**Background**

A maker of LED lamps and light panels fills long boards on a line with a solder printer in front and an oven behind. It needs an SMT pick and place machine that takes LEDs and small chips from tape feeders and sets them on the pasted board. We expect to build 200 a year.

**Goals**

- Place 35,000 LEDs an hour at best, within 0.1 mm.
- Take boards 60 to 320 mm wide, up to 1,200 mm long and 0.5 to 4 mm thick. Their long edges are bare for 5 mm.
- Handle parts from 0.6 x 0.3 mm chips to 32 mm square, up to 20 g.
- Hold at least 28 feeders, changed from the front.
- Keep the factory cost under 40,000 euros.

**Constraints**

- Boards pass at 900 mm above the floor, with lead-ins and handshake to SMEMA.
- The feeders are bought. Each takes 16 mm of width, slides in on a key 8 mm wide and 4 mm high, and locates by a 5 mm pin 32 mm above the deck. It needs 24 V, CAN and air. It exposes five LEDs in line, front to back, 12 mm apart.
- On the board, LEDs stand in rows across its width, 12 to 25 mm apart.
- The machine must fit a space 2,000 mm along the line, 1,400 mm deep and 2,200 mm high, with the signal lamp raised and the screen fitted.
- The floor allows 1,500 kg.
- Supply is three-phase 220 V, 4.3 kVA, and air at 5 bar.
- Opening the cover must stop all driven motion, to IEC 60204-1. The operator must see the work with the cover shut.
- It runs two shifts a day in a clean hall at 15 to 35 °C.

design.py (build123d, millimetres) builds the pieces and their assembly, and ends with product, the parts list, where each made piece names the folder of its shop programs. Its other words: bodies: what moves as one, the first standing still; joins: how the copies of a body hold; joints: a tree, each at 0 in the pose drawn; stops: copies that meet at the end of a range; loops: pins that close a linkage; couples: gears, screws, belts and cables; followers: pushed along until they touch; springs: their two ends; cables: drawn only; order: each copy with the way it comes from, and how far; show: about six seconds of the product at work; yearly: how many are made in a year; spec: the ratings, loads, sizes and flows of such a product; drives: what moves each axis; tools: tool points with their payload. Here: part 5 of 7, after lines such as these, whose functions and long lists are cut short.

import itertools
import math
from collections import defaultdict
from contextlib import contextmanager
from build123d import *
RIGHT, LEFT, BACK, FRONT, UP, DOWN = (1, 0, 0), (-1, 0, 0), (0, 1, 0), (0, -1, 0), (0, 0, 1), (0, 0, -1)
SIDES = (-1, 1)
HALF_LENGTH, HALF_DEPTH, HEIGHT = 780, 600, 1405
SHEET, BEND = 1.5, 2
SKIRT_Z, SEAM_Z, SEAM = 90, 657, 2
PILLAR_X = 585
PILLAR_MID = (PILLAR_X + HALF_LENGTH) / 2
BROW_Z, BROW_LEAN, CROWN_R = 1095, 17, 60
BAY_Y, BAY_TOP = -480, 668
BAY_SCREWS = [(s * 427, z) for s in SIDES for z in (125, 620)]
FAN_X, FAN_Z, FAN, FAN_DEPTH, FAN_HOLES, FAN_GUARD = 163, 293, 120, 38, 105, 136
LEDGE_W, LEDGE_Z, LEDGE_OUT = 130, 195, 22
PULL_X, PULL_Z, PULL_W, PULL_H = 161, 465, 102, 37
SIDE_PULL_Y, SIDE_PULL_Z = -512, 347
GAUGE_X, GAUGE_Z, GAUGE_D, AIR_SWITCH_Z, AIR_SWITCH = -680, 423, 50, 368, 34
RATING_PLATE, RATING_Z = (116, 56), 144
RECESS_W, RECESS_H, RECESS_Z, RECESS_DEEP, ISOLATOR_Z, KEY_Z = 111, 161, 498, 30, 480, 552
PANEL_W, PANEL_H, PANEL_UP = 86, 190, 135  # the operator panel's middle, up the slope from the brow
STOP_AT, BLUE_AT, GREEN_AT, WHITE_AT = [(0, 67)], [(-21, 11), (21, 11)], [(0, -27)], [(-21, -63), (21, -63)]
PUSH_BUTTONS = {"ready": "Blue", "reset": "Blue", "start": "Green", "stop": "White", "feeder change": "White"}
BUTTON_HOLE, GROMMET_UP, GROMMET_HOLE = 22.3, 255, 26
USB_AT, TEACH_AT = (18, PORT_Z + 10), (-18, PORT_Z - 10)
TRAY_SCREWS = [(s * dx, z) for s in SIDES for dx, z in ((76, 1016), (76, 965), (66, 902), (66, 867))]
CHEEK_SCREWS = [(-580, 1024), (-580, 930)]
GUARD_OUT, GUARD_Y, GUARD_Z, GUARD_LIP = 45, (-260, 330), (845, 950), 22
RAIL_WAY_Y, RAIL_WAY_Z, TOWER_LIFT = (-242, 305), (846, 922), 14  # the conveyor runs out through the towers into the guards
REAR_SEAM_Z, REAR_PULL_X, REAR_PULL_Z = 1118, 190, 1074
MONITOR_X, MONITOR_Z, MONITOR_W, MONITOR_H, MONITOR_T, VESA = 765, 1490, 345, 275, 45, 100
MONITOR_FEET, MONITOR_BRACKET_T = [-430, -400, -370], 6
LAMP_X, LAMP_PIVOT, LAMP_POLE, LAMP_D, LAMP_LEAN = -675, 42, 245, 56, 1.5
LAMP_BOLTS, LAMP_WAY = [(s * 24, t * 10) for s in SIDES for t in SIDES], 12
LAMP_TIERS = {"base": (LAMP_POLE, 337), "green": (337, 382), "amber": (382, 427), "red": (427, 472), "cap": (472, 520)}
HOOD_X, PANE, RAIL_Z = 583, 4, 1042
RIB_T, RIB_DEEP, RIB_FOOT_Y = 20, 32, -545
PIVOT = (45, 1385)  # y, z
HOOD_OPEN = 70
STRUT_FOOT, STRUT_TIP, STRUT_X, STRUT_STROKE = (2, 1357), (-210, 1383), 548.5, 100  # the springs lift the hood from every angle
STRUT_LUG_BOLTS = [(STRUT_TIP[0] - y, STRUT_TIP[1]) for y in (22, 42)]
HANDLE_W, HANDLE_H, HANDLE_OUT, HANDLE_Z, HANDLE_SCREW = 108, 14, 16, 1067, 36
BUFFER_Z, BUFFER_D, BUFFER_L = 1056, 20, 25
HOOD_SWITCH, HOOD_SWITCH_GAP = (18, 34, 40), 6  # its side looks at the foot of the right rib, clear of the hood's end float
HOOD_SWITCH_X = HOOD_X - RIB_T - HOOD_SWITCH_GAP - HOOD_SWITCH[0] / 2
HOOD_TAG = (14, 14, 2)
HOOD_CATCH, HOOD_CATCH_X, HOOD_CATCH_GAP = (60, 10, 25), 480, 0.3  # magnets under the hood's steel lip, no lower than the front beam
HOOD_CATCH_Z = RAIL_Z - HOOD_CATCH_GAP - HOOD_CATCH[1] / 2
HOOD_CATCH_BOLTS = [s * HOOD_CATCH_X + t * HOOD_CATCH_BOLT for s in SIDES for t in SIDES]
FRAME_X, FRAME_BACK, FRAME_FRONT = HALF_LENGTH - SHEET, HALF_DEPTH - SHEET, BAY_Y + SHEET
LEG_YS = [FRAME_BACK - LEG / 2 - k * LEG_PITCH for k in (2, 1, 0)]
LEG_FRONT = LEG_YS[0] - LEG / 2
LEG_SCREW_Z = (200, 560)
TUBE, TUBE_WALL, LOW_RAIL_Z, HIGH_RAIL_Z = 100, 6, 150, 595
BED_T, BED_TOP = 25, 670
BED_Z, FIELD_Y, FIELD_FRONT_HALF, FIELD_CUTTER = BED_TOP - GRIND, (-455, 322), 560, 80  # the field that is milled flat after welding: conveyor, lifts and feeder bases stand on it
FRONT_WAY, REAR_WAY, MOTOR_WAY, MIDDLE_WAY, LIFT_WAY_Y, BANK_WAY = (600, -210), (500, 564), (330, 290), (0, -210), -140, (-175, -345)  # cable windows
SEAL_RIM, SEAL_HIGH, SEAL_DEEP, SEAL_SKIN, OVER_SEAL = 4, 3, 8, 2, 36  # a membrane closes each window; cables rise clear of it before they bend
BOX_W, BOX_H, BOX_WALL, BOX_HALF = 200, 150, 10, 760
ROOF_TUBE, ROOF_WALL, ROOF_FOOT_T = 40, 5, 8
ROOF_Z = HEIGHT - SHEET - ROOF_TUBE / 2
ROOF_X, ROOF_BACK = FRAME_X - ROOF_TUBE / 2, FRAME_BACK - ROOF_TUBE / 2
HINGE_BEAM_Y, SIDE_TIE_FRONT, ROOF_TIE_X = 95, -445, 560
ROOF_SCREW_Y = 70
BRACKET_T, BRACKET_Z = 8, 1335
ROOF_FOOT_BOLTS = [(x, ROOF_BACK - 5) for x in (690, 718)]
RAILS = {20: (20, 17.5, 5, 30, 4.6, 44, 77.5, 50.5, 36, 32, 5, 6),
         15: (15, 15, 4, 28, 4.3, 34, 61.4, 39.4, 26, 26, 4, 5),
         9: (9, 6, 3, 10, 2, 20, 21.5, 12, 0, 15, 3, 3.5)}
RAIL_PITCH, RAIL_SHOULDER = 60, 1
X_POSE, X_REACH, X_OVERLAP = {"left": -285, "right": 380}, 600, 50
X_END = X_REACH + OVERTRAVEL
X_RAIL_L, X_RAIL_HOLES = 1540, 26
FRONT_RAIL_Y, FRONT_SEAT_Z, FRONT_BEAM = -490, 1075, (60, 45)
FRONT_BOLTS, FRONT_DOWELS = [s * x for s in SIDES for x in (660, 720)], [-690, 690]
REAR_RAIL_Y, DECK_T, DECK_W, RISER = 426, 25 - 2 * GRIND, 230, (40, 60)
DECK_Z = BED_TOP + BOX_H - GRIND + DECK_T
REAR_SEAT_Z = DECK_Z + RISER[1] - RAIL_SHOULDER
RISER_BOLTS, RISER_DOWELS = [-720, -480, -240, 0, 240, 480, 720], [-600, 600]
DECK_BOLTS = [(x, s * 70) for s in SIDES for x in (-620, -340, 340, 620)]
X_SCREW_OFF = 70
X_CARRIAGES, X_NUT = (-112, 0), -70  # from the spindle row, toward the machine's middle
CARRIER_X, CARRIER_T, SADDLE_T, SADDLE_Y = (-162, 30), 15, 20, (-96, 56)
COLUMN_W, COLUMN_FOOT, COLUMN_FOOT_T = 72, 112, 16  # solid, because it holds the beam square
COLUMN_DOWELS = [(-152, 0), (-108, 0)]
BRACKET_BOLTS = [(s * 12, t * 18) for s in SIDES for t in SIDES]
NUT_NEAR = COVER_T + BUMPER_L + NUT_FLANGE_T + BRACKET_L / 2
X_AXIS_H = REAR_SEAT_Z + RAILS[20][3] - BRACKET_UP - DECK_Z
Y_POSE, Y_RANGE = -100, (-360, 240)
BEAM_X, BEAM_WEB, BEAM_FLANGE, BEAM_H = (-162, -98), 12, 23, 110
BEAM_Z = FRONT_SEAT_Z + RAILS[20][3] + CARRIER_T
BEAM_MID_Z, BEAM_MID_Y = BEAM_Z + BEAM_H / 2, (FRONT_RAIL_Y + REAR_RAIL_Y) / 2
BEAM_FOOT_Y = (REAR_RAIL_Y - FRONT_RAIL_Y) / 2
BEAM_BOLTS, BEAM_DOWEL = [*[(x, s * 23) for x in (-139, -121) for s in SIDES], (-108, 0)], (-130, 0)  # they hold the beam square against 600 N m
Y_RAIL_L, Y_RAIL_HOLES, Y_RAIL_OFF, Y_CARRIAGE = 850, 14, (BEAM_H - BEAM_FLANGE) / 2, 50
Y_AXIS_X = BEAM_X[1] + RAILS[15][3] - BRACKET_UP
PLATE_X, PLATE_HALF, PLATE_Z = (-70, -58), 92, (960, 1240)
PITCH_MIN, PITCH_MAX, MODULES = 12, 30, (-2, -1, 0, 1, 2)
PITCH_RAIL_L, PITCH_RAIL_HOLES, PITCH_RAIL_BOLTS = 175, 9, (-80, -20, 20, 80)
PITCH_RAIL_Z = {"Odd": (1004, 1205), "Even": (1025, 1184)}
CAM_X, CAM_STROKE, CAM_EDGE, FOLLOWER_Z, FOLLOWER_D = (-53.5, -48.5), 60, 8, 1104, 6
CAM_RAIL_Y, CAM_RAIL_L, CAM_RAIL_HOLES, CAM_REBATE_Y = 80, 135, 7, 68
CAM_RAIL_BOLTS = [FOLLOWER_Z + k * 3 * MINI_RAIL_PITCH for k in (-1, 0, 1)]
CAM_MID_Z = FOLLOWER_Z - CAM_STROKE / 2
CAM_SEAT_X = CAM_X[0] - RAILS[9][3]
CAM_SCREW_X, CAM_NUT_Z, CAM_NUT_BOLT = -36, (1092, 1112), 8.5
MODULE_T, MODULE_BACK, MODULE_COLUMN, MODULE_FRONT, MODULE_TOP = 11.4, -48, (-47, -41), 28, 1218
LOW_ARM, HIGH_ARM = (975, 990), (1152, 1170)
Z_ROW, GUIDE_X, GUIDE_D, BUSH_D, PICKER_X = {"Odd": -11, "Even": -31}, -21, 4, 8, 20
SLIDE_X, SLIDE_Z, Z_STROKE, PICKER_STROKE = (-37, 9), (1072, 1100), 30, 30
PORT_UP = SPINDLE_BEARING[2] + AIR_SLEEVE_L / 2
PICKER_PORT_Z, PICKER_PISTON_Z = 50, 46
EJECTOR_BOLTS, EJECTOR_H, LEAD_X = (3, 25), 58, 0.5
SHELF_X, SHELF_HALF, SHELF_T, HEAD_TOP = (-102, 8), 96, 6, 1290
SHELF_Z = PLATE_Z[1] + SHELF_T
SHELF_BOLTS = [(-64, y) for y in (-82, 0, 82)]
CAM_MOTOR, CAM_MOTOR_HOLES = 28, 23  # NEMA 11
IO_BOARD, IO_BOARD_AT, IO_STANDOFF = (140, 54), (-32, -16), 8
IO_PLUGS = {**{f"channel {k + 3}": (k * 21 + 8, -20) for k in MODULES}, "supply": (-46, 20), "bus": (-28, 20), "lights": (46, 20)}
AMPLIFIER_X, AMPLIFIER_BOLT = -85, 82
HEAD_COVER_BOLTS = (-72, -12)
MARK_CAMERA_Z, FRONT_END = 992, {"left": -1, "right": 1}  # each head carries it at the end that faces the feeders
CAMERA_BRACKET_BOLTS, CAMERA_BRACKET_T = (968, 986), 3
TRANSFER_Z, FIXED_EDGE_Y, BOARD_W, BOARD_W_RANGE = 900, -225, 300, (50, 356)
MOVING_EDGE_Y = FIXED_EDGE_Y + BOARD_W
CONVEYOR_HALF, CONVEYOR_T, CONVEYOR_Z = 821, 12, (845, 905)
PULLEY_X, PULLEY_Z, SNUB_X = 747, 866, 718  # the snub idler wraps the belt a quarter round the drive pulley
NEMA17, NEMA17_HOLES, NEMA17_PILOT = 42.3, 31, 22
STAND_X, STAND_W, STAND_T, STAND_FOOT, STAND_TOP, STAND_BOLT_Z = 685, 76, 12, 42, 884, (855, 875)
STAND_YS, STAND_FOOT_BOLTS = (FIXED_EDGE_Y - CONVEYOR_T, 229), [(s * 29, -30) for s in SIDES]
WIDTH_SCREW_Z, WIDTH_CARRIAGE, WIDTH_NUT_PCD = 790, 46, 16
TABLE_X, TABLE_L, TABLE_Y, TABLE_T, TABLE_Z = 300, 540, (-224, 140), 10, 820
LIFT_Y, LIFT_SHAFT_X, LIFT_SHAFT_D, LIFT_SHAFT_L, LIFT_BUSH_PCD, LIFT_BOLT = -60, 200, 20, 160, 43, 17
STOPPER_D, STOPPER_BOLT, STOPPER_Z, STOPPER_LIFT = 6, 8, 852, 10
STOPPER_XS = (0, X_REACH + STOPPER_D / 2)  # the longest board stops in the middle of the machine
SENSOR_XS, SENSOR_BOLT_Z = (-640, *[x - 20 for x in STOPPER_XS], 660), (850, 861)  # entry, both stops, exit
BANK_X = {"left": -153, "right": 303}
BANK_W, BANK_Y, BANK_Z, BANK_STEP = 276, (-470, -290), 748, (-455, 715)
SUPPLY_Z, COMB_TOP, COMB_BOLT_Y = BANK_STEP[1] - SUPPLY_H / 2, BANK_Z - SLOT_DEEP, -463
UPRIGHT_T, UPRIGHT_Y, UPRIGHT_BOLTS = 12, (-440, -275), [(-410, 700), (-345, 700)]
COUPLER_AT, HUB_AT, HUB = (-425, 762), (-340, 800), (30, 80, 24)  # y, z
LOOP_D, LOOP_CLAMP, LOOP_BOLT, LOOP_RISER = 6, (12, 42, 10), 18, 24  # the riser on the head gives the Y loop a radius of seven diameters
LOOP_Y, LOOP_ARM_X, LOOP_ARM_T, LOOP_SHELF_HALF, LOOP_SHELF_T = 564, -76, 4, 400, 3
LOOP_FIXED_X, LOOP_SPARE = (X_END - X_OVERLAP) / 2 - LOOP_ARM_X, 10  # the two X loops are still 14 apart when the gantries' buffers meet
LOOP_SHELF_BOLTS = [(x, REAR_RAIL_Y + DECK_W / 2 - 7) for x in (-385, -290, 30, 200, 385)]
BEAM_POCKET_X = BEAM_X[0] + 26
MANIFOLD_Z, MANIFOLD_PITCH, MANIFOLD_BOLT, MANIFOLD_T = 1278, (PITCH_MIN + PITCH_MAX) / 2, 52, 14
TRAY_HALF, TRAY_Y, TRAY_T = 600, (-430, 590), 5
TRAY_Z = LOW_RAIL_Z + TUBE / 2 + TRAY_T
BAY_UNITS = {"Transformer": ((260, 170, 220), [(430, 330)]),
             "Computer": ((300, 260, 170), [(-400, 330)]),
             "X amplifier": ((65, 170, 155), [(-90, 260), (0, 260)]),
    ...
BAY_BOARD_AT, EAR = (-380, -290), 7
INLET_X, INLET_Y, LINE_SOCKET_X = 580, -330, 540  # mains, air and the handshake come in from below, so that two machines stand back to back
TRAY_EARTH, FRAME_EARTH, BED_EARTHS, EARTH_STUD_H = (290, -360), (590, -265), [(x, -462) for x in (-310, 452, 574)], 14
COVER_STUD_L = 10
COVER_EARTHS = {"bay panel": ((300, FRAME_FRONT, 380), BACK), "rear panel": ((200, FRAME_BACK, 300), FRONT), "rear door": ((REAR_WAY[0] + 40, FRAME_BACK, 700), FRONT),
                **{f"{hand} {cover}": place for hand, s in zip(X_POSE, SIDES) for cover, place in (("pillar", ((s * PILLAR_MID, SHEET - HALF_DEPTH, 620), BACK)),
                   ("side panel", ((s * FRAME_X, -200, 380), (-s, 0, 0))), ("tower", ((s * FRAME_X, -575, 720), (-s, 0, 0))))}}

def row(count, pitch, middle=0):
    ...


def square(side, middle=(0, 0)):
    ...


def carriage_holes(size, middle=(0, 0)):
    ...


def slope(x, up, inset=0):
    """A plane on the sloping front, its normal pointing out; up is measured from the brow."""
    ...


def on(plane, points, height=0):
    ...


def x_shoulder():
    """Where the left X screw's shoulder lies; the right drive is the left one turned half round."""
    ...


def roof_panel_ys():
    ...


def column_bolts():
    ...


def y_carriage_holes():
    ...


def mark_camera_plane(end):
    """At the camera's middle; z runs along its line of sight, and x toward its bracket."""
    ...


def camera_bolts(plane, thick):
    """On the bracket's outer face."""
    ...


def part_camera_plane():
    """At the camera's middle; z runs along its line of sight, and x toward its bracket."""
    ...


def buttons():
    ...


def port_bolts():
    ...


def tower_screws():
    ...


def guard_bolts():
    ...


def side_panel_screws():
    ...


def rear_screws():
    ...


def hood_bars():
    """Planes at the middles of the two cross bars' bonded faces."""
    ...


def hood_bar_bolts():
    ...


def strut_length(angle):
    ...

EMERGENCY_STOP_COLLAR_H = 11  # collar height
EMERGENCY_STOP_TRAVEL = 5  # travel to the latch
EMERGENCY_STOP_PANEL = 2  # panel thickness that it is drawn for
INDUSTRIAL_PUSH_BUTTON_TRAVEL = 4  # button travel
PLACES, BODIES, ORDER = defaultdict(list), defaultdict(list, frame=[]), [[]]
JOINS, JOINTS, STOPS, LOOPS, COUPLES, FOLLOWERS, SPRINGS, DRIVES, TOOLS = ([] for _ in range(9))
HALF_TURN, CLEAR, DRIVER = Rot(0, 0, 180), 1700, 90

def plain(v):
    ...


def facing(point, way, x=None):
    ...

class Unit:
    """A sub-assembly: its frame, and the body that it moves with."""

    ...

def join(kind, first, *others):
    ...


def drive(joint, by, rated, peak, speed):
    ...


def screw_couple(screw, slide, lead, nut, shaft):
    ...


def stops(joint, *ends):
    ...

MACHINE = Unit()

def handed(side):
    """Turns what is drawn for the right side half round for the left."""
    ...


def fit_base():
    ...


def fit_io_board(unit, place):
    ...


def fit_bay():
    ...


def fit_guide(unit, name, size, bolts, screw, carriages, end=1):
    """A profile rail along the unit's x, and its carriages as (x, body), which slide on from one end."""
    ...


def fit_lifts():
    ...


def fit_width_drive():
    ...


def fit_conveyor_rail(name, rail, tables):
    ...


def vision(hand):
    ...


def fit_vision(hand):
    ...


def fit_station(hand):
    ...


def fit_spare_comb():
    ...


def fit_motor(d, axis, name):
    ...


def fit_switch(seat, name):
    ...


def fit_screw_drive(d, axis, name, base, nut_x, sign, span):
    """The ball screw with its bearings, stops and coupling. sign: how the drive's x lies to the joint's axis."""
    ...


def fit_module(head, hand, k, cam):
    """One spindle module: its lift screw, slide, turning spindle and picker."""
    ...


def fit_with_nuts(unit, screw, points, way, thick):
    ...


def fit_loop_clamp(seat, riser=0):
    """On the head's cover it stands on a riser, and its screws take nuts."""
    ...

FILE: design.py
def fit_head(head, hand):
    cam, face = f"{hand} pitch", PLATE_X[1]
    head.put("Head plate", way=RIGHT)
    head.screws("Cap screw M4x12", [(face - 4.5, *p) for p in y_carriage_holes()], LEFT)
    head.screws("Cap screw M5x16", [(face - 5.5, y, BEAM_MID_Z + z) for y, z in BRACKET_BOLTS], LEFT)
    for s in SIDES:
        with head.bench(f"{hand} cam guide {s}", RIGHT):
            head.put("Cam rail", facing((CAM_SEAT_X, s * CAM_RAIL_Y, FOLLOWER_Z), RIGHT, UP))
            head.put("Cam carriage", facing((CAM_SEAT_X, s * CAM_RAIL_Y, CAM_MID_Z), RIGHT, UP), DOWN, cam)
        head.screws("Cap screw M3x8", [(CAM_SEAT_X + 2.5, s * CAM_RAIL_Y, z) for z in CAM_RAIL_BOLTS], LEFT)
    for kind, heights in PITCH_RAIL_Z.items():
        for z in heights:
            fit_guide(head.at(facing((face, 0, z), RIGHT, BACK)), "Pitch", 9, PITCH_RAIL_BOLTS, "Cap screw M3x8",
                      [(k * PITCH_MAX, f"{hand} module {k + 3}" if k else head.body) for k in MODULES if (k % 2 == 0) == (kind == "Odd")])
    plate = head.at(body=cam)
    with plate.bench(f"{hand} cam", RIGHT):
        cam_plate = plate.put("Cam plate")
        plate.put("Cam nut block", way=RIGHT)
        plate.screws("Cap screw M3x25", [(CAM_SCREW_X + 8, CAM_RAIL_Y + s * CAM_NUT_BOLT, sum(CAM_NUT_Z) / 2) for s in SIDES], LEFT)
        nut = plate.put("Pitch nut", Pos(CAM_SCREW_X, CAM_RAIL_Y, CAM_NUT_Z[1]))
    plate.screws("Cap screw M3x8", [(CAM_X[1], s * CAM_RAIL_Y + y, CAM_MID_Z) for s in SIDES for _, y in carriage_holes(9)], LEFT)
    for k in MODULES:
        fit_module(head, hand, k, cam)
    end = FRONT_END[hand]
    with head.bench(f"{hand} mark camera", (0, end, 0)):
        head.put("Mark camera bracket", Pos(0, (2 * PLATE_HALF + CAMERA_BRACKET_T) * (end > 0), 0))
        head.put("Mark camera", mark_camera_plane(end).location, (0, -end, 0))
        head.screws("Button screw M3x8", camera_bolts(mark_camera_plane(end), CAMERA_BRACKET_T), (0, -end, 0))
    head.screws("Button screw M4x10", [(sum(PLATE_X) / 2, end * (PLATE_HALF + CAMERA_BRACKET_T), z) for z in CAMERA_BRACKET_BOLTS], (0, -end, 0))
    with head.bench(f"{hand} head shelf"):
        head.put("Head shelf")
        motor = head.pair("Pitch motor", "Pitch screw", Pos(CAM_SCREW_X, CAM_RAIL_Y, SHELF_Z), UP, f"{cam} screw")
        head.screws("Cap screw M2.5x10", [(*p, PLATE_Z[1]) for p in square(CAM_MOTOR_HOLES, (CAM_SCREW_X, CAM_RAIL_Y))], UP)
        head.put("Head amplifier", Pos(AMPLIFIER_X, 0, SHELF_Z))
        head.screws("Button screw M4x8", [(AMPLIFIER_X, s * AMPLIFIER_BOLT, SHELF_Z + 3) for s in SIDES], DOWN)
    head.screws("Cap screw M4x16", [(*p, SHELF_Z) for p in SHELF_BOLTS], DOWN)
    fit_io_board(head, Pos(*IO_BOARD_AT, SHELF_Z) * Rot(0, 0, 90))
    with head.bench(f"{hand} head cover"):
        head.put("Head cover")
        head.put("Air manifold", Pos(SHELF_X[1] + SHEET, 0, MANIFOLD_Z), RIGHT)
        fit_with_nuts(head, "Cap screw M3x20", [(SHELF_X[1] + SHEET + MANIFOLD_T, s * MANIFOLD_BOLT, MANIFOLD_Z) for s in SIDES], LEFT, MANIFOLD_T + SHEET)
        fit_loop_clamp(head.at(Pos(BEAM_POCKET_X, 0, HEAD_TOP) * Rot(0, 0, 90)), LOOP_RISER)
    for s in SIDES:
        head.screws("Button screw M3x8", [(x, s * (SHELF_HALF + SHEET), PLATE_Z[1] + SHELF_T / 2) for x in HEAD_COVER_BOLTS], (0, -s, 0))
    head.joint(cam, "slide", (CAM_X[0], 0, CAM_MID_Z), UP, (0, CAM_STROKE))
    head.joint(f"{cam} screw", "hinge", (CAM_SCREW_X, CAM_RAIL_Y, SHELF_Z), UP)
    follower = f"Cam follower-{len(PLACES['Cam follower']) - 2}"
    stops(cam, (0, cam_plate, follower), (CAM_STROKE, cam_plate, follower))
    screw_couple(f"{cam} screw", cam, 10, nut, motor[1])
    drive(cam, motor, 54, 160, 600)


def fit_x_guides():
    m = MACHINE
    with m.bench("deck"):
        m.put("Deck", Pos(0, REAR_RAIL_Y, DECK_Z))
        m.put("Cable shelf", Pos(0, 0, DECK_Z))
        m.screws("Button screw M4x12", [(*p, DECK_Z + LOOP_SHELF_T) for p in LOOP_SHELF_BOLTS], DOWN)
        for s in SIDES:
            fit_loop_clamp(m.at(Pos(s * LOOP_FIXED_X, LOOP_Y, DECK_Z + LOOP_SHELF_T)))
    m.puts("Deck washer", [Pos(x, REAR_RAIL_Y + y, DECK_Z) for x, y in DECK_BOLTS])
    m.screws("Cap screw M8x35", [(x, REAR_RAIL_Y + y, DECK_Z + 2) for x, y in DECK_BOLTS], DOWN)
    m.dowels("Deck-1", [(x, REAR_RAIL_Y, DECK_Z) for x in RISER_DOWELS])
    m.put("Rail riser", Pos(0, REAR_RAIL_Y, REAR_SEAT_Z))
    m.screws("Cap screw M8x60", [(x, REAR_RAIL_Y, REAR_SEAT_Z - 15) for x in RISER_BOLTS], DOWN)
    for k, x in enumerate(FRONT_DOWELS, 1):
        m.dowels(f"Post cap-{k}", [(x, FRONT_RAIL_Y, FRONT_SEAT_Z + RAIL_SHOULDER - FRONT_BEAM[1])])
    m.put("Front beam", Pos(0, FRONT_RAIL_Y, FRONT_SEAT_Z))
    m.screws("Cap screw M8x50", [(x, FRONT_RAIL_Y, FRONT_SEAT_Z - 10) for x in FRONT_BOLTS], DOWN)
    carriages = [(X_POSE[hand] + s * x, f"{hand} x") for hand, s in (("left", 1), ("right", -1)) for x in X_CARRIAGES]
    for y, z in ((FRONT_RAIL_Y, FRONT_SEAT_Z), (REAR_RAIL_Y, REAR_SEAT_Z)):
        fit_guide(m.at(Pos(0, y, z)), "X", 20, row(X_RAIL_HOLES, RAIL_PITCH), "Cap screw M5x20", carriages)


def fit_gantry(hand, s):
    """s is 1 for the left gantry; the right one is the same, turned half round, with its Y motor also at the back."""
    x, gantry, head, rise = X_POSE[hand], f"{hand} x", f"{hand} y", RAILS[20][3]
    x_span = sorted((-s * X_END - x, s * X_OVERLAP - x))
    y_span = [y - Y_POSE for y in Y_RANGE]
    MACHINE.joint(gantry, "slide", (x, REAR_RAIL_Y, REAR_SEAT_Z + rise), RIGHT, x_span)
    d = MACHINE.at(Pos(s * x_shoulder(), REAR_RAIL_Y - s * X_SCREW_OFF, DECK_Z + X_AXIS_H) * handed(s))
    coupling = fit_screw_drive(d, "X", gantry, "Deck-1", s * x + X_NUT - x_shoulder(), s, x_span)
    motor = fit_motor(d, "X", gantry)
    join("clamp", coupling, motor[1])
    drive(gantry, motor, 340, 1000, 2500)
    front = Unit(Pos(x, FRONT_RAIL_Y, FRONT_SEAT_Z + rise) * handed(s), gantry)
    front.dowels(front.put("Front carrier"), [(*BEAM_DOWEL, CARRIER_T)])
    front.screws("Cap screw M5x12", [(*p, CARRIER_T - 8) for cx in X_CARRIAGES for p in carriage_holes(20, (cx, 0))], DOWN)
    rear = Unit(Pos(x, REAR_RAIL_Y, REAR_SEAT_Z + rise) * handed(s), gantry)
    with rear.bench(f"{hand} saddle"):
        rear.dowels(rear.put("Saddle"), [(*p, SADDLE_T) for p in COLUMN_DOWELS])
        rear.screws("Buffer", [(CARRIER_X[1], 0, SADDLE_T / 2)], LEFT)  # the two meet before the heads do
        fit_switch(rear.at(Pos(0, 0, SADDLE_T)), "Gantry sensor")
    rear.screws("Cap screw M5x16", [(*p, SADDLE_T - 9) for cx in X_CARRIAGES for p in carriage_holes(20, (cx, 0))], DOWN)
    rear.screws("Cap screw M5x20", [(X_NUT + bx, by - X_SCREW_OFF, SADDLE_T - 9) for bx, by in BRACKET_BOLTS], DOWN)
    rear.dowels(rear.put("Column", Pos(0, 0, SADDLE_T)), [(*BEAM_DOWEL, BEAM_Z - REAR_SEAT_Z - rise)])
    foot = SADDLE_T + COLUMN_FOOT_T
    rear.screws("Cap screw M8x35", [(bx, by, foot) for bx, by in column_bolts() if by * s < 0], DOWN)
    with rear.bench(f"{hand} cable arm"):
        rear.put("Cable arm", Pos(0, 0, foot + LOOP_ARM_T / 2) * Rot(180 * (s < 0), 0, 0))
        fit_loop_clamp(rear.at(Pos(LOOP_ARM_X, s * (LOOP_Y - REAR_RAIL_Y), foot) * Rot(180, 0, 0)))
    rear.screws("Cap screw M8x35", [(bx, by, foot + LOOP_ARM_T) for bx, by in column_bolts() if by * s > 0], DOWN)
    beam = Unit(Pos(x, BEAM_MID_Y, BEAM_MID_Z) * handed(s), gantry)
    Unit(body=gantry).joint(head, "slide", (x + s * PLATE_X[0], Y_POSE, BEAM_MID_Z), BACK, y_span)
    d = Unit(facing((x + s * Y_AXIS_X, Y_RANGE[1] + NUT_NEAR, BEAM_MID_Z), (s, 0, 0), BACK), gantry)
    with beam.bench(f"{hand} gantry"):
        channel = beam.put("Beam")
        fit_loop_clamp(beam.at(Pos(BEAM_POCKET_X, 0, BEAM_H / 2) * Rot(0, 0, 90)))
        coupling = fit_screw_drive(d, "Y", head, channel, Y_POSE - Y_RANGE[1] - NUT_NEAR, 1, y_span)
        for t in SIDES:
            guide = beam.at(facing((BEAM_X[1], 0, t * Y_RAIL_OFF), RIGHT, BACK))
            fit_guide(guide, "Y", 15, row(Y_RAIL_HOLES, RAIL_PITCH), "Cap screw M4x20", [(s * (Y_POSE - BEAM_MID_Y) + u * Y_CARRIAGE, head) for u in SIDES], -s)
        fit_head(Unit(Pos(x, Y_POSE, 0) * handed(s), head), hand)
    beam.screws("Cap screw M8x25", [(bx, t * BEAM_FOOT_Y + by, BEAM_FLANGE - BEAM_H / 2 - 10) for t in SIDES for bx, by in BEAM_BOLTS], DOWN)
    motor = fit_motor(d, "Y", head)
    join("clamp", coupling, motor[1])
    drive(head, motor, 180, 540, 2000)


def fit_roof_frame():
    m = MACHINE
    with m.bench("roof frame", BACK):
        rear = m.put("Rear tie", Pos(0, ROOF_BACK, ROOF_Z))
        sides = m.puts("Side tie", [Pos(s * ROOF_X, 0, ROOF_Z) for s in SIDES], FRONT)
        ties = m.puts("Roof tie", [Pos(s * ROOF_TIE_X, 0, ROOF_Z) for s in SIDES], FRONT)
        beam = m.put("Hinge beam", Pos(0, HINGE_BEAM_Y, ROOF_Z))
        brackets = m.puts("Hinge bracket", [Pos(s * (HOOD_X - RIB_T - 1 - BRACKET_T / 2), 0, 0) for s in SIDES], DOWN)
        posts = m.puts("Roof post", [Pos(s * ROOF_X, ROOF_BACK, BED_TOP + ROOF_FOOT_T) for s in SIDES], DOWN)
        feet = m.puts("Roof foot", [Pos(0, 0, BED_TOP + ROOF_FOOT_T) * Rot(0, 180, 0), Pos(0, 0, BED_TOP)], DOWN)
    join("weld", rear, *sides, *ties, *posts)
    join("weld", beam, *sides, *ties, *brackets)
    join("press", beam, m.put("Cable bush", Pos(LAMP_X, HINGE_BEAM_Y, ROOF_Z - ROOF_TUBE / 2), DOWN, travel=ROOF_TUBE))  # the rubber is squeezed in, and drawn as fitted
    for post, foot in zip(posts, feet):
        join("weld", post, foot)
    m.screws("Cap screw M8x20", [(s * x, y, BED_TOP + ROOF_FOOT_T) for s in SIDES for x, y in ROOF_FOOT_BOLTS], DOWN)


def fit_cover_stud(cover, name):
    point, inward = COVER_EARTHS[name]
    join("weld", cover, MACHINE.put("Cover stud", facing(point, inward), inward, travel=20))  # stud welded, and masked from the powder
    return cover


def fit_turn_switch(panel, name, body, knob, high, block):
    """Its front goes through the hole from outside, and its contact block is screwed on behind."""
    parts = panel.fit([panel.copy(body), panel.copy(knob, Pos(0, 0, high), name)])
    panel.put(block, Pos(0, 0, -SHEET), DOWN)
    panel.joint(name, "hinge", (0, 0, high), DOWN, (0, 90), holds_by=parts)


def fit_button(seat, name, kind, head, stroke, thick):
    """Its front goes through the hole from outside, its ring nut is screwed on behind, and its contacts clip on."""
    parts = seat.pair(f"{kind} body", head, Location(), UP, name)
    seat.put(f"{kind} nut", Pos(0, 0, EMERGENCY_STOP_PANEL - thick), DOWN, travel=DRIVER)
    seat.put(f"{kind} contacts", way=DOWN, travel=DRIVER)
    seat.joint(name, "slide", (0, 0, EMERGENCY_STOP_COLLAR_H), DOWN, (0, stroke), holds_by=parts)


def fit_tower(hand, s):
    m, t = MACHINE, MACHINE.at(Pos(s * PILLAR_MID, 0, 0))
    with m.bench(f"{hand} tower", [(s * 8, 0, 0), (0, 0, TOWER_LIFT), (s * (GUARD_OUT - 5), 0, 0), (0, -CLEAR, 0)]):
        band = t.put(f"{hand.title()} tower band")
        side = fit_cover_stud(m.put("Tower side", Pos(s * (HALF_LENGTH - SHEET / 2), 0, 0), (s, 0, 0)), f"{hand} tower")
        join("weld", band, side, m.put("Tower cheek", Pos(s * (PILLAR_X + SHEET / 2), 0, 0), (-s, 0, 0)))
        fit_with_nuts(m, "Button screw M5x8", [(s * PILLAR_X, *p) for p in CHEEK_SCREWS], (s, 0, 0), SHEET)
        m.put("Side guard", Pos(s * HALF_LENGTH, sum(GUARD_Y) * (s < 0), 0) * handed(s), (s, 0, 0))
        fit_with_nuts(m, "Button screw M4x8", [(s * (HALF_LENGTH + SHEET), *p) for p in guard_bolts()], (-s, 0, 0), 2 * SHEET)
        if s > 0:
            fit_with_nuts(t, "Button screw M5x8", [(x, -HALF_DEPTH, z) for x, z in TRAY_SCREWS], BACK, SHEET)
            plate = t.put("Port plate", Pos(0, -HALF_DEPTH, 0), FRONT)
            fit_with_nuts(t, "Button screw M3x8", [(x, -HALF_DEPTH - SHEET, z) for x, z in port_bolts()], BACK, 2 * SHEET)
            join("press", plate, t.put("USB socket", facing((USB_AT[0], -HALF_DEPTH - SHEET, USB_AT[1]), FRONT, RIGHT), FRONT))  # it latches behind the plate by barbs of its own
            t.screws("Teach socket", [(TEACH_AT[0], -HALF_DEPTH - SHEET, TEACH_AT[1])], BACK)
            t.put("Socket nut", facing((TEACH_AT[0], -HALF_DEPTH, TEACH_AT[1]), BACK), BACK, travel=DRIVER)
            t.put("Operator panel", slope(0, PANEL_UP).location, FRONT)
            panel = t.at(slope(0, PANEL_UP, -SHEET).location)
            panel.put("Yellow disc", Pos(*STOP_AT[0], 0))
            fit_button(panel.at(Pos(*STOP_AT[0], 1)), "emergency stop", "Stop button", "Stop button head", EMERGENCY_STOP_TRAVEL, 2 * SHEET + 1)
            for (name, colour), point in zip(PUSH_BUTTONS.items(), buttons()[1:]):
                fit_button(panel.at(Pos(*point, 0) * Rot(0, 0, 90)), name, "Push button", f"{colour} button", INDUSTRIAL_PUSH_BUTTON_TRAVEL, 2 * SHEET)
            join("press", band, t.at(slope(0, GROMMET_UP).location).put("Grommet"))  # its groove takes the sheet's edge
    for size, points in tower_screws().items():
        m.screws({5: "Button screw M5x10", 6: "Button screw M6x12"}[size], [(s * HALF_LENGTH, *p) for p in points], (-s, 0, 0))

def fit_hood():
    m, hood, inner = MACHINE, MACHINE.at(body="hood"), HOOD_X - RIB_T
    face = FRONT_RAIL_Y - FRONT_BEAM[0] / 2
    buffers = m.screws("Buffer", [(s * (HOOD_X - RIB_T / 2), face, BUFFER_Z) for s in SIDES], BACK)
    m.put("Hood switch", facing((HOOD_SWITCH_X, face, BUFFER_Z), FRONT, RIGHT), FRONT)
    m.screws("Cap screw M4x20", [(HOOD_SWITCH_X, face - 10, BUFFER_Z + s * 8) for s in SIDES], BACK)
    m.puts("Hood catch", [facing((s * HOOD_CATCH_X, face, HOOD_CATCH_Z), FRONT, RIGHT) for s in SIDES], FRONT)
    m.screws("Cap screw M4x20", [(x, face - 10, HOOD_CATCH_Z) for x in HOOD_CATCH_BOLTS], BACK)
    with hood.bench("hood frame"):
        ribs = [hood.put("Hood rib", Pos(RIB_T / 2 - HOOD_X, 0, 0))]
        bars = hood.puts("Hood bar", [plane.location for plane in hood_bars()], RIGHT)
        ribs.append(hood.put("Hood rib", Pos(HOOD_X - RIB_T / 2, 0, 0), RIGHT))
        join("glue", ribs[1], hood.put("Hood switch tag", facing((inner, RIB_FOOT_Y - HOOD_TAG[0] / 2 - 1, BUFFER_Z), LEFT, UP), LEFT, travel=DRIVER))
        for s in SIDES:
            hood.screws("Countersunk screw M4x30", [(s * (HOOD_X - 0.1), *p) for p in hood_bar_bolts()], (-s, 0, 0))
            hood.put("Strut lug", Pos(s * (inner - BRACKET_T / 2), 0, 0), (-s, 0, 0), travel=DRIVER)
            hood.screws("Cap screw M5x20", [(s * (inner - BRACKET_T), *p) for p in STRUT_LUG_BOLTS], (s, 0, 0))
        with hood.bench("hood rail", DOWN):
            hood.put("Hood rail")
            hood.put("Hood handle", Pos(0, -HALF_DEPTH, HANDLE_Z), FRONT)
            hood.screws("Button screw M4x8", [(s * HANDLE_SCREW, SHEET - HALF_DEPTH, HANDLE_Z) for s in SIDES], FRONT)
        hood.screws("Button screw M4x10", [(s * (HOOD_X - RIB_T / 2), y - HALF_DEPTH, RAIL_Z) for s in SIDES for y in (14, 28)], UP)
    m.joint("hood", "hinge", (0, *PIVOT), LEFT, (0, HOOD_OPEN), holds_by=["Gas spring tube-1", "Gas spring rod-1"])
    stops("hood", (0, ribs[0], buffers[0]))
    aim = Vector(0, STRUT_TIP[0] - STRUT_FOOT[0], STRUT_TIP[1] - STRUT_FOOT[1]).normalized()
    for hand, s in zip(("left", "right"), SIDES):
        tube, rod, inward, foot = f"{hand} strut", f"{hand} strut rod", (-s, 0, 0), s * (inner - 1 - BRACKET_T)
        hood.screws("Shoulder screw 10x10", [(s * inner, *PIVOT)], (s, 0, 0))
        strut = MACHINE.at(facing((s * STRUT_X, *STRUT_FOOT), aim, RIGHT), tube)
        parts = strut.pair("Gas spring tube", "Gas spring rod", Location(), inward, rod, DRIVER)
        m.screws("Shoulder screw 8x12", [(foot, *STRUT_FOOT)], (s, 0, 0))
        hood.screws("Shoulder screw 8x12", [(s * (inner - BRACKET_T), *STRUT_TIP)], (s, 0, 0))
        m.joint(tube, "hinge", (s * STRUT_X, *STRUT_FOOT), LEFT)
        strut.joint(rod, "slide", (0, 0, 150), UP, (0, strut_length(HOOD_OPEN) - strut_length(0)))
        LOOPS.append({"between": [rod, "hood"], "at": [s * STRUT_X, *STRUT_TIP], "axis": list(RIGHT)})
    stops("hood", (HOOD_OPEN, *parts))
    tapes = [*hood.puts("Rib tape", [Pos(s * (HOOD_X - RIB_T / 2), 0, 0) for s in SIDES]), *hood.puts("Bar tape", [plane.location for plane in hood_bars()])]
    for tape, member in zip(tapes, (*ribs, *bars)):
        join("glue", tape, member)
    join("glue", hood.put("Hood pane"), *tapes)


def fit_pulls(panel, points, way, x=RIGHT):
    join("press", panel, *MACHINE.puts("Recessed pull", [facing(p, way, x) for p in points], way))  # they latch behind the sheet by barbs of their own


def fit_lower_covers():
    m = MACHINE
    with m.bench("bay panel", FRONT):
        panel = fit_cover_stud(m.put("Bay panel"), "bay panel")
        join("weld", panel, *m.puts("Fan ledge", [Pos(s * FAN_X, BAY_Y, LEDGE_Z) for s in SIDES], FRONT))  # spot welds
        fit_pulls(panel, [(s * PULL_X, BAY_Y, PULL_Z) for s in SIDES], FRONT)
        m.puts("Fan", [facing((s * FAN_X, FRAME_FRONT, FAN_Z), FRONT, RIGHT) for s in SIDES], BACK)
        m.puts("Filter mat", [facing((s * FAN_X, BAY_Y, FAN_Z), FRONT, RIGHT) for s in SIDES], FRONT)
        m.puts("Fan guard", [facing((s * FAN_X, BAY_Y, FAN_Z), FRONT, RIGHT) for s in SIDES], FRONT)
        m.screws("Cap screw M4x20", [(x, BAY_Y - 6, z) for s in SIDES for x, z in square(FAN_HOLES, (s * FAN_X, FAN_Z))], BACK)
    m.puts("Panel washer", [facing((x, BAY_Y, z), FRONT) for x, z in BAY_SCREWS], FRONT)
    m.screws("Button screw M6x12", [(x, BAY_Y - 1.6, z) for x, z in BAY_SCREWS], BACK)
    with m.bench("left pillar", FRONT):
        cover = fit_cover_stud(m.put("Left pillar"), "left pillar")
        fit_pulls(cover, [(-PILLAR_X, SIDE_PULL_Y, SIDE_PULL_Z)], RIGHT, UP)
        join("glue", cover, m.put("Rating plate", Pos(-PILLAR_MID, -HALF_DEPTH, RATING_Z), FRONT))
    with m.bench("right pillar", FRONT):
        join("weld", fit_cover_stud(m.put("Right pillar"), "right pillar"), m.put("Isolator recess", Pos(PILLAR_MID, 0, 0), BACK))
        recess = m.at(facing((PILLAR_MID, RECESS_DEEP - HALF_DEPTH, 0), FRONT, RIGHT))
        fit_turn_switch(recess.at(Pos(0, ISOLATOR_Z, 0)), "isolator", "Isolator plate", "Isolator knob", 2, "Isolator contacts")
        fit_turn_switch(recess.at(Pos(0, KEY_Z, 0)), "key switch", "Key switch bezel", "Key", 2, "Key switch contacts")
    for hand, s in zip(X_POSE, SIDES):
        with m.bench(f"{hand} side panel", (s, 0, 0)):
            fit_cover_stud(m.put("Side panel", Pos(s * (HALF_LENGTH - SHEET / 2), 0, 0)), f"{hand} side panel")
        m.screws("Button screw M6x12", [(s * HALF_LENGTH, *p) for p in [*side_panel_screws(), *[(LEG_YS[0], z) for z in LEG_SCREW_Z]]], (-s, 0, 0))


def fit_rear_and_top():
    m = MACHINE
    with m.bench("rear panel", BACK):
        fit_cover_stud(m.put("Rear panel"), "rear panel")
    with m.bench("rear door", BACK):
        fit_pulls(fit_cover_stud(m.put("Rear door"), "rear door"), [(s * REAR_PULL_X, HALF_DEPTH, REAR_PULL_Z) for s in SIDES], BACK)
    m.put("Vent panel", way=BACK)
    for panel, points in rear_screws().items():
        m.screws("Button screw M6x12" if panel == "lower" else "Button screw M5x10", [(x, HALF_DEPTH, z) for x, z in points], FRONT)
    m.puts("Roof panel", [Pos(0, y, HEIGHT) for y in roof_panel_ys()])
    m.screws("Button screw M5x10", [(s * ROOF_TIE_X, y + t * ROOF_SCREW_Y, HEIGHT) for y in roof_panel_ys() for s in SIDES for t in SIDES], DOWN)
    m.put("Monitor bracket")
    m.screws("Cap screw M5x16", [(ROOF_X, y, HEIGHT + MONITOR_BRACKET_T) for y in MONITOR_FEET], DOWN)
    screen = facing((MONITOR_X, -HALF_DEPTH, MONITOR_Z), FRONT, RIGHT)
    m.fit([m.copy("Monitor", screen), m.copy("Monitor screen", screen * Pos(0, 0, -4))], FRONT)
    m.screws("Button screw M4x12", [(x, MONITOR_T + MONITOR_BRACKET_T - HALF_DEPTH, z) for x, z in square(VESA, (MONITOR_X, MONITOR_Z))], FRONT)
    foot = m.at(Pos(LAMP_X, HINGE_BEAM_Y, HEIGHT))
    lying = Pos(0, 0, LAMP_PIVOT) * Rot(0, 90 + LAMP_LEAN, 0)
    parts = foot.fit([foot.copy("Lamp foot"), foot.copy("Lamp pole", lying, "lamp"), *[foot.copy(f"Lamp {tier}", lying, "lamp") for tier in LAMP_TIERS]])
    foot.puts("Button screw M4x10", [Pos(*p, 3) for p in LAMP_BOLTS], travel=20)  # they are driven with the pole raised
    foot.joint("lamp", "hinge", (0, 0, LAMP_PIVOT), FRONT, (0, 90 + LAMP_LEAN), holds_by=parts[:2])


fit_base()
fit_bay()
TABLES = fit_lifts()
fit_width_drive()
fit_conveyor_rail("front", MACHINE.at(Pos(0, FIXED_EDGE_Y, 0)), TABLES)
fit_conveyor_rail("rear", MACHINE.at(Pos(0, MOVING_EDGE_Y, 0) * HALF_TURN, "width"), TABLES)
fit_spare_comb()
fit_vision("left")
fit_vision("right")
fit_station("left")
fit_station("right")
fit_x_guides()
fit_gantry("left", 1)
fit_gantry("right", -1)
fit_roof_frame()
fit_lower_covers()
fit_tower("left", -1)
fit_tower("right", 1)
fit_hood()
fit_rear_and_top()



CABLES = []
POWER, SIGNAL, MOTOR, ENCODER, AIR, EARTH, FLAT = "black rubber", "grey rubber", "#b85a14 rubber", "#1c5a30 rubber", "#3468b8 rubber", "#8ca020 rubber", "#b08830 rubber"
SPINE_Y, SPINE_Z, SPINE_PITCH, SPINE_LANES = LEG_YS[1], HIGH_RAIL_Z - TUBE / 2 - 6, 10, 11  # the harness runs under the middle cross rail
PASSAGE_X, RISER_Y = 607, -552  # from the bay into the pillars, and up inside them
GLAND_Z = TRAY_Z - TRAY_T - 24
LANES, TERMINALS, THROUGH_BED = itertools.count(), defaultdict(itertools.count), []


def on_unit(unit, *points):
    return [(unit.body, Vector(unit.point(p))) for p in points]


def fixed(*points):
    return on_unit(MACHINE, *points)


def cable(d, finish, corners):
    """Runs from corner to corner, and rounds each to four diameters where there is room; a third item gives a corner's radius."""
    ways = [b[1] - a[1] for a, b in zip(corners, corners[1:])]
    room = [way.length * (0.5 if 0 < k < len(ways) - 1 else 1) for k, way in enumerate(ways)]
    THROUGH_BED.extend((d, a[1].X, a[1].Y) for a, b in zip(corners, corners[1:]) if (a[1].Z < BED_Z) != (b[1].Z < BED_Z))
    ways = [way.normalized() for way in ways]
    through = [(*corners[0][:2], ways[0])]
    for k, (body, corner, *radius) in enumerate(corners[1:-1]):
        reach = min((radius or [4 * d])[0] * math.tan(math.acos(min(ways[k].dot(ways[k + 1]), 1)) / 2), *room[k:k + 2])
        through += [(body, corner - ways[k] * reach, ways[k]), (body, corner + ways[k + 1] * reach, ways[k + 1])]
    through.append((*corners[-1][:2], ways[-1]))
    through = [b for a, b in zip([None, *through], through) if not a or (a[1] - b[1]).length > 0.5]
    CABLES.append({"d": d, "finish": finish, "through": [[body, plain(p), plain(way)] for body, p, way in through]})


def terminal(name, copy=0):
    """The next free place on a bay unit's terminal strip."""
    (w, d, h), places = BAY_UNITS[name]
    places_across = max(int((w - 8) // 11), 1)
    x = row(places_across, 11, places[copy][0])[next(TERMINALS[name, copy]) % places_across]
    return fixed((x, places[copy][1] - d / 2 + 7, TRAY_Z + h - 10))


def board_plug(name):
    return fixed((BAY_BOARD_AT[0] + IO_PLUGS[name][0], BAY_BOARD_AT[1] + IO_PLUGS[name][1], TRAY_Z + IO_STANDOFF + 1.6))


def jumper(d, finish, start, end):
    top = max(start[0][1].Z, end[0][1].Z) + 5 * d + 30
    cable(d, finish, [*start, *fixed(*[(p.X, p.Y, top) for _, p in (*start, *end)]), *end])


def harness(d, finish, start, end):
    """Joins two runs by way of the spine; it leaves the end of the first, and reaches the start of the second, straight up or down."""
    lane, a, b = next(LANES), start[-1][1], end[0][1]
    y, z = row(SPINE_LANES, SPINE_PITCH, SPINE_Y)[lane % SPINE_LANES], SPINE_Z - SPINE_PITCH * (lane // SPINE_LANES)
    spine = [(a.X, y, z), (b.X, y, z)] if abs(a.X - b.X) > 8 * d else []
    cable(d, finish, [*start, *fixed((a.X, a.Y, z), *spine, (b.X, b.Y, z)), *end])


def rolling(fast, moving, lower, upper):
    """The two corners of a rolling loop's half turn."""
    radius = math.dist(lower, upper) / 2
    return [(*on_unit(fast, lower)[0], radius), (*on_unit(moving, upper)[0], radius)]


def wire_mains():
    side, y = PILLAR_MID - 26, RECESS_DEEP + 28 - HALF_DEPTH
    cable(12, POWER, fixed((INLET_X, INLET_Y, GLAND_Z), (INLET_X, INLET_Y, ISOLATOR_Z + 12), (PASSAGE_X, -440, ISOLATOR_Z + 12), (PASSAGE_X, y, ISOLATOR_Z + 12), (side, y, ISOLATOR_Z + 12)))
    breaker = terminal("Circuit breaker")
    cable(10, POWER, fixed((side, y, ISOLATOR_Z - 12), (PASSAGE_X, y, ISOLATOR_Z - 12), (PASSAGE_X, -420, ISOLATOR_Z - 12), (breaker[0][1].X, breaker[0][1].Y, ISOLATOR_Z - 12)) + breaker)
    jumper(10, POWER, terminal("Circuit breaker"), terminal("Mains filter"))
    jumper(10, POWER, terminal("Mains filter"), terminal("Transformer"))
    jumper(10, POWER, terminal("Transformer"), terminal("Drive breaker"))
    jumper(8, POWER, terminal("Drive breaker"), terminal("Contactor"))
    jumper(8, POWER, terminal("Contactor"), terminal("Contactor", 1))
    jumper(8, POWER, terminal("Contactor", 1), terminal("Drive fuses"))
    for name, copy in (("X amplifier", 0), ("X amplifier", 1), ("Y amplifier", 0), ("Y amplifier", 1), ("Power supply 48 V", 0)):
        harness(7, POWER, terminal("Drive fuses"), terminal(name, copy))
    jumper(8, POWER, terminal("Transformer"), terminal("Control breaker"))
    for name in ("Computer", "Power supply 24 V"):
        harness(7, POWER, terminal("Control breaker"), terminal(name))


def wire_earths():
    jumper(4, EARTH, fixed((INLET_X - 4, INLET_Y, TRAY_Z + 5)), terminal("Earth bar"))
    for end in (terminal("Mains filter"), terminal("Transformer"), terminal("Transformer"), fixed((*TRAY_EARTH, TRAY_Z + EARTH_STUD_H))):  # its core, and the star point of its secondary
        jumper(4, EARTH, terminal("Earth bar"), end)
    (x, y), over = FRAME_EARTH, BED_Z + EARTH_STUD_H + 16
    harness(4, EARTH, terminal("Earth bar"), fixed((x - 20, FRONT_WAY[1] - 18, over), (x, y, over), (x, y, BED_Z + EARTH_STUD_H)))
    for point, inward in COVER_EARTHS.values():
        lead, stud = (Vector(point) + Vector(inward) * reach for reach in (COVER_STUD_L + 14, COVER_STUD_L))
        past_legs = [(math.copysign(PASSAGE_X - 14, lead.X), lead.Y, lead.Z)] if abs(lead.X) > PASSAGE_X else []
        harness(3, EARTH, terminal("Earth bar"), fixed(*past_legs, *[tuple(lead)][:not inward[0]], tuple(stud)))


def wire_controls():
    for name in ("Power supply 24 V", "Power supply 48 V"):
        jumper(7, POWER, terminal(name), terminal("Fuse block"))
    for name in ("Stepper driver", "Safety relay"):
        harness(5, POWER, terminal("Fuse block"), terminal(name))
    harness(4, POWER, terminal("Fuse block"), board_plug("supply"))
    for copy in (0, 1):
        jumper(3, SIGNAL, terminal("Safety relay"), terminal("Contactor", copy))
    jumper(3, SIGNAL, terminal("Safety relay"), terminal("Feeder relay"))
    bus = [("Computer", 0), ("X amplifier", 0), ("X amplifier", 1), ("Y amplifier", 0), ("Y amplifier", 1), ("Stepper driver", 0)]
    for a, b in zip(bus, bus[1:]):
        jumper(4, SIGNAL, terminal(*a), terminal(*b))
    jumper(4, SIGNAL, terminal("Stepper driver"), board_plug("bus"))
    jumper(5, SIGNAL, board_plug("channel 1"), terminal("Valve manifold"))
    harness(4, SIGNAL, terminal("Safety relay"), terminal("Dump valve"))
    for name, copy in itertools.product(("X amplifier", "Y amplifier"), (0, 1)):
        harness(3, SIGNAL, terminal("Safety relay"), terminal(name, copy))
    for s in SIDES:
        harness(3, POWER, terminal("Fuse block"), fixed((s * FAN_X + 45, FRAME_FRONT + FAN_DEPTH / 2, FAN_Z + FAN / 2)))
        harness(4, SIGNAL, terminal("Computer"), fixed((s * LINE_SOCKET_X, INLET_Y, TRAY_Z - TRAY_T + 16)))
    for bank in BANK_X.values():
        x, (y, z), low = bank - BANK_W / 2 - UPRIGHT_T, HUB_AT, SUPPLY_Z + 3
        jumper(6, POWER, terminal("Fuse block"), terminal("Feeder relay"))
        for d, finish, source, lane in ((6, POWER, "Feeder relay", 7), (4, SIGNAL, "Computer", -3)):
            harness(d, finish, terminal(source), fixed((x - 19, y + lane, z - HUB[0] / 2)))
        cable(4, POWER, fixed((x - 20, y - 30, z - HUB[0] / 2), (x - 20, y - 30, low), (x - 20, COMB_BOLT_Y - 3, low), (bank - BANK_W / 2, COMB_BOLT_Y - 3, low)))


def wire_towers():
    panel = MACHINE.at(slope(PILLAR_MID, PANEL_UP, -SHEET).location)
    for k, (x, y) in enumerate(buttons()):
        s, lane = 1 if x > 0 else -1, PASSAGE_X - 12 + 5 * k
        plug = panel.point((x + s * (20 if k else 14), y, -35 if k else -16))
        rise = PILLAR_MID + 56 + 2 * k if x > 0 else lane
        cross = [(lane, RISER_Y, SEAM_Z - 40), (rise, RISER_Y, SEAM_Z - 40)] if x > 0 else []
        harness(4, SIGNAL, terminal("Safety relay" if k < 3 else "Computer"), fixed(*cross, (rise, RISER_Y, BROW_Z), (rise, *plug[1:]), plug))
    outlet = slope(PILLAR_MID, GROMMET_UP)
    for d, source, lane, aside in ((7, "Computer", PASSAGE_X, 0), (4, "Fuse block", PASSAGE_X - 6, 4)):
        inside, outside = (on(outlet, [(aside, aside)], height - aside)[0] for height in (-36, 42))
        harness(d, POWER, terminal(source), fixed((lane, RISER_Y + 10, 1150), (lane, *inside[1:]), inside, outside, (*outside[:2], MONITOR_Z - MONITOR_H / 2 + 30)))
    for x, z, deep in ((*USB_AT, 18), (*TEACH_AT, 16)):
        harness(4, SIGNAL, terminal("Computer"), fixed((PASSAGE_X + x / 3, RISER_Y - 8, z), (PILLAR_MID + x, RISER_Y - 8, z), (PILLAR_MID + x, deep - HALF_DEPTH - SHEET, z)))
    harness(3, SIGNAL, terminal("Computer"), fixed((PASSAGE_X, RISER_Y + 4, KEY_Z), (PILLAR_MID - 15, RISER_Y + 4, KEY_Z)))
    switch = (HOOD_SWITCH_X, FRONT_RAIL_Y - FRONT_BEAM[0] / 2 - 11)
    harness(4, SIGNAL, terminal("Safety relay"), fixed((PASSAGE_X - 10, switch[1], BUFFER_Z - 40), (*switch, BUFFER_Z - 40), (*switch, BUFFER_Z - HOOD_SWITCH[1] / 2)))
    wall, y, under = 4 - FRAME_X, REAR_RAIL_Y + BOX_W / 2 + 4, ROOF_Z - ROOF_TUBE
    harness(5, SIGNAL, board_plug("lights"), fixed((-REAR_WAY[0] - 30, y + 26, BED_Z + OVER_SEAL), (-REAR_WAY[0] - 100, y + 4, BED_Z + OVER_SEAL), (wall, y + 4, BED_Z + OVER_SEAL), (wall, y + 4, under - 5),
                                                   (wall, HINGE_BEAM_Y, under - 5), (LAMP_X - 50, HINGE_BEAM_Y, under - 17), (LAMP_X, HINGE_BEAM_Y, under - 17), (LAMP_X, HINGE_BEAM_Y, HEIGHT + 26)))
    (left, right, end), top, face = BED_EARTHS, BED_Z + EARTH_STUD_H - 3, BAY_Y - 4
    cable(2.5, POWER, fixed((left[0], left[1] - 5, top), (left[0], face, top), (-325, face, 585), (-325, face, 460), (-338, face, 345), (-306, face, 175), (left[0], face, SKIRT_Z - 8),
                            (left[0], FRAME_FRONT + 40, SKIRT_Z - 8), (left[0], FRAME_FRONT + 40, LOW_RAIL_Z - TUBE / 2)))
    low = [(*fixed((x, face, 600))[0], 60) for x in (right[0] + 6, end[0] + 6)]
    cable(2.5, POWER, fixed((right[0], right[1] - 5, top), (right[0], face, top)) + low + fixed((end[0], face, top), (end[0], end[1] - 5, top)))


def pipe_air():
    port, y, x = GAUGE_X + 25, LEG_FRONT - 30, -PASSAGE_X - 6
    cable(10, AIR, fixed((-INLET_X, INLET_Y, GLAND_Z), (-INLET_X, INLET_Y, GAUGE_Z + 8), (x, -440, GAUGE_Z + 8), (x, y, GAUGE_Z + 8), (port, y, GAUGE_Z + 8)))
    for d, finish, z, end in ((10, AIR, GAUGE_Z - 14, terminal("Dump valve")), (3, SIGNAL, GAUGE_Z - 40, board_plug("channel 5"))):
        cable(d, finish, fixed((port, y, z), (x, y, z), (x, -400, z), (end[0][1].X, end[0][1].Y, z)) + end)
    jumper(10, AIR, terminal("Dump valve"), terminal("Valve manifold"))
    for s in SIDES:
        harness(6, AIR, terminal("Valve manifold"), fixed((s * TABLE_X, LIFT_WAY_Y, BED_Z + 28), (s * TABLE_X, LIFT_Y - 22.5, BED_Z + 28)))
        harness(3, SIGNAL, board_plug("channel 1"), fixed((s * TABLE_X + 10, LIFT_WAY_Y, BED_Z + 40), (s * TABLE_X + 10, LIFT_Y - 22.5, BED_Z + 40)))
    for x in STOPPER_XS:
        harness(4, AIR, terminal("Valve manifold"), fixed((x - 9, FIXED_EDGE_Y + 17, STOPPER_Z - 8)))
        harness(3, SIGNAL, terminal("Stepper driver"), fixed((x + 9, FIXED_EDGE_Y + 17, STOPPER_Z - 8)))
    for bank in BANK_X.values():
        x, (y, z) = bank - BANK_W / 2 - UPRIGHT_T - 10, COUPLER_AT
        harness(6, AIR, terminal("Valve manifold"), fixed((bank + BANK_WAY[0], BANK_WAY[1] - 9, BED_Z + 28), (x, y, BED_Z + 28), (x, y, z - 40)))
        cable(4, AIR, fixed((x, y - 9, z), (x, COMB_BOLT_Y + 3, z), (x, COMB_BOLT_Y + 3, SUPPLY_Z - 3), (bank - BANK_W / 2, COMB_BOLT_Y + 3, SUPPLY_Z - 3)))
        harness(3, SIGNAL, board_plug("channel 4"), fixed((x - 2, BANK_WAY[1] - 8, z), (x - 2, y + 9, z)))


def wire_conveyor():
    (way_x, way_y), floor, clear, under = FRONT_WAY, BED_Z + 3, BED_Z + OVER_SEAL, PULLEY_Z - NEMA17 / 2
    front, rear = FIXED_EDGE_Y - CONVEYOR_T - 20, MOVING_EDGE_Y + CONVEYOR_T + 20
    harness(6, MOTOR, terminal("Stepper driver"), fixed((way_x + 20, way_y + 14, clear), (PULLEY_X, way_y + 14, clear), (PULLEY_X, front, clear + 60), (PULLEY_X, front, under)))
    rail, bend = Unit(body="width"), rear + 125
    harness(6, MOTOR, terminal("Stepper driver"), fixed((-way_x - 10, way_y + 10, clear), (-PULLEY_X, way_y + 10, clear), (-PULLEY_X, way_y + 90, floor))
            + rolling(MACHINE, rail, (-PULLEY_X, bend, floor), (-PULLEY_X, bend, WIDTH_SCREW_Z)) + on_unit(rail, (-PULLEY_X, rear, WIDTH_SCREW_Z), (-PULLEY_X, rear, under)))
    motor_y = STAND_YS[0] - STAND_T - 45
    harness(6, MOTOR, terminal("Stepper driver"), fixed((-way_x - 10, way_y - 18, BED_Z + 40), (-way_x - 10, motor_y, WIDTH_SCREW_Z), (NEMA17 / 2 - STAND_X, motor_y, WIDTH_SCREW_Z)))
    for x in SENSOR_XS:
        drop = max(-way_x - 22, min(way_x + 22, x))
        bend = [(drop, FIXED_EDGE_Y + 6, BED_Z + 20), (x, FIXED_EDGE_Y + 6, BED_Z + 70)] if drop != x else []
        harness(3, SIGNAL, board_plug("channel 2" if x < 0 else "channel 3"), fixed(*bend, (x, FIXED_EDGE_Y + 6, SENSOR_BOLT_Z[0] - 4)))
    for hand, s in zip(X_POSE, SIDES):
        plug, behind = (vision(hand).point(on(part_camera_plane(), [(0, 0)], -back)[0]) for back in (18, 34))
        way = (s * TABLE_X - 12, LIFT_WAY_Y)
        harness(4, SIGNAL, terminal("Computer"), fixed((*way, clear), (behind[0], behind[1] + 30, clear), (*behind[:2], clear + 30), behind, plug))


def wire_module(head, hand, k):
    kind = "Odd" if k % 2 == 0 else "Even"
    m = head.at(Pos(0, k * PITCH_MAX, 0), f"{hand} module {k + 3}" if k else None)
    slide, y = m.at(body=f"{hand} z {k + 3}"), k * MANIFOLD_PITCH
    motor_top, over, amplifier, front = HIGH_ARM[1] + 56, SHELF_Z + 30, AMPLIFIER_X + 13, MODULE_FRONT + 4
    (back, face), plug = (EJECTOR_BOLTS[0] + 3.5, EJECTOR_BOLTS[1] - 3.5), IO_PLUGS[f"channel {k + 3}"]
    for finish, z_lane, (r_x, r_lane) in ((MOTOR, 0, (3, 4)), (ENCODER, 1.3, (4.2, 2.7))):
        cable(1, finish, on_unit(m, (Z_ROW[kind], z_lane, motor_top), (Z_ROW[kind], z_lane, motor_top + 6), (LEAD_X, z_lane, motor_top + 6), (LEAD_X, z_lane, over))
              + on_unit(head, (amplifier + 20, y + z_lane, over), (amplifier, y + z_lane, over)))
        cable(1, finish, on_unit(slide, (r_x, r_lane, SLIDE_Z[1] + 42), (front, r_lane, SLIDE_Z[1] + 42)) + rolling(slide, m, (front, r_lane, SLIDE_Z[0] + 15), (front + 12, r_lane, SLIDE_Z[0] + 15))
              + on_unit(m, (front + 12, r_lane, motor_top + 8), (LEAD_X, r_lane, motor_top + 8), (LEAD_X, r_lane, over)) + on_unit(head, (amplifier + 20, y + r_lane, over), (amplifier, y + r_lane, over)))
    socket = (IO_BOARD_AT[0] - plug[1], IO_BOARD_AT[1] + plug[0])
    cable(1, FLAT, on_unit(m, (back, -3, motor_top - 10), (LEAD_X, -3, motor_top - 10), (LEAD_X, -3, over - 3)) + on_unit(head, (socket[0] - 4, socket[1], over - 3), (*socket, SHELF_Z + IO_STANDOFF + 1.6)))
    outlet, inlet = (SHELF_X[1] + SHEET + MANIFOLD_T / 2, y, MANIFOLD_Z - 9), (sum(EJECTOR_BOLTS) / 2, 0, HIGH_ARM[1] + EJECTOR_H + 3)
    CABLES.append({"d": 4, "finish": AIR, "through": [[head.body, head.point(outlet), list(DOWN)], [m.body, m.point(inlet), list(DOWN)]]})
    cable(2, AIR, on_unit(m, (face, -3, HIGH_ARM[1] + 14), (front + 2, -3, HIGH_ARM[1] + 14), (front + 2, -3, SLIDE_Z[0] + 6), (PICKER_X, 0, SLIDE_Z[0] - 10), (PICKER_X, 0, LOW_ARM[1] + 62)))
    for d, finish, up, lane, end in ((2, AIR, 19, 6, (PICKER_X + 8, 0, LOW_ARM[1] + PICKER_PORT_Z + 2)), (1, FLAT, 22, 9, (PICKER_X + 4, 0, LOW_ARM[1] + 42))):
        cable(d, finish, on_unit(m, (face, -3, HIGH_ARM[1] + up), (front + lane, -3, HIGH_ARM[1] + up), (front + lane, -3, end[2]), end))
    barb, coil_r, coil_pitch = (SLIDE_X[1] + 3.5, 0, SLIDE_Z[0] + PORT_UP + 7), 4.9, 18
    cable(2, AIR, on_unit(m, (front, 0, HIGH_ARM[0] - 4), (front, 0, HIGH_ARM[1] + 24), (face, 0, HIGH_ARM[1] + 24)))
    coil = [[(slide if q < 4 else m).body, m.point((barb[0] + coil_r * (1 - math.cos(a)), -coil_r * math.sin(a), barb[2] + 12 + coil_pitch * q / 4)),
             m.way(tuple(Vector(coil_r * math.sin(a), -coil_r * math.cos(a), coil_pitch / (2 * math.pi)).normalized()))] for q in range(1, 9) for a in [q * math.pi / 2]]
    CABLES[-1]["through"][:0] = [[slide.body, m.point(barb), list(UP)], *coil]
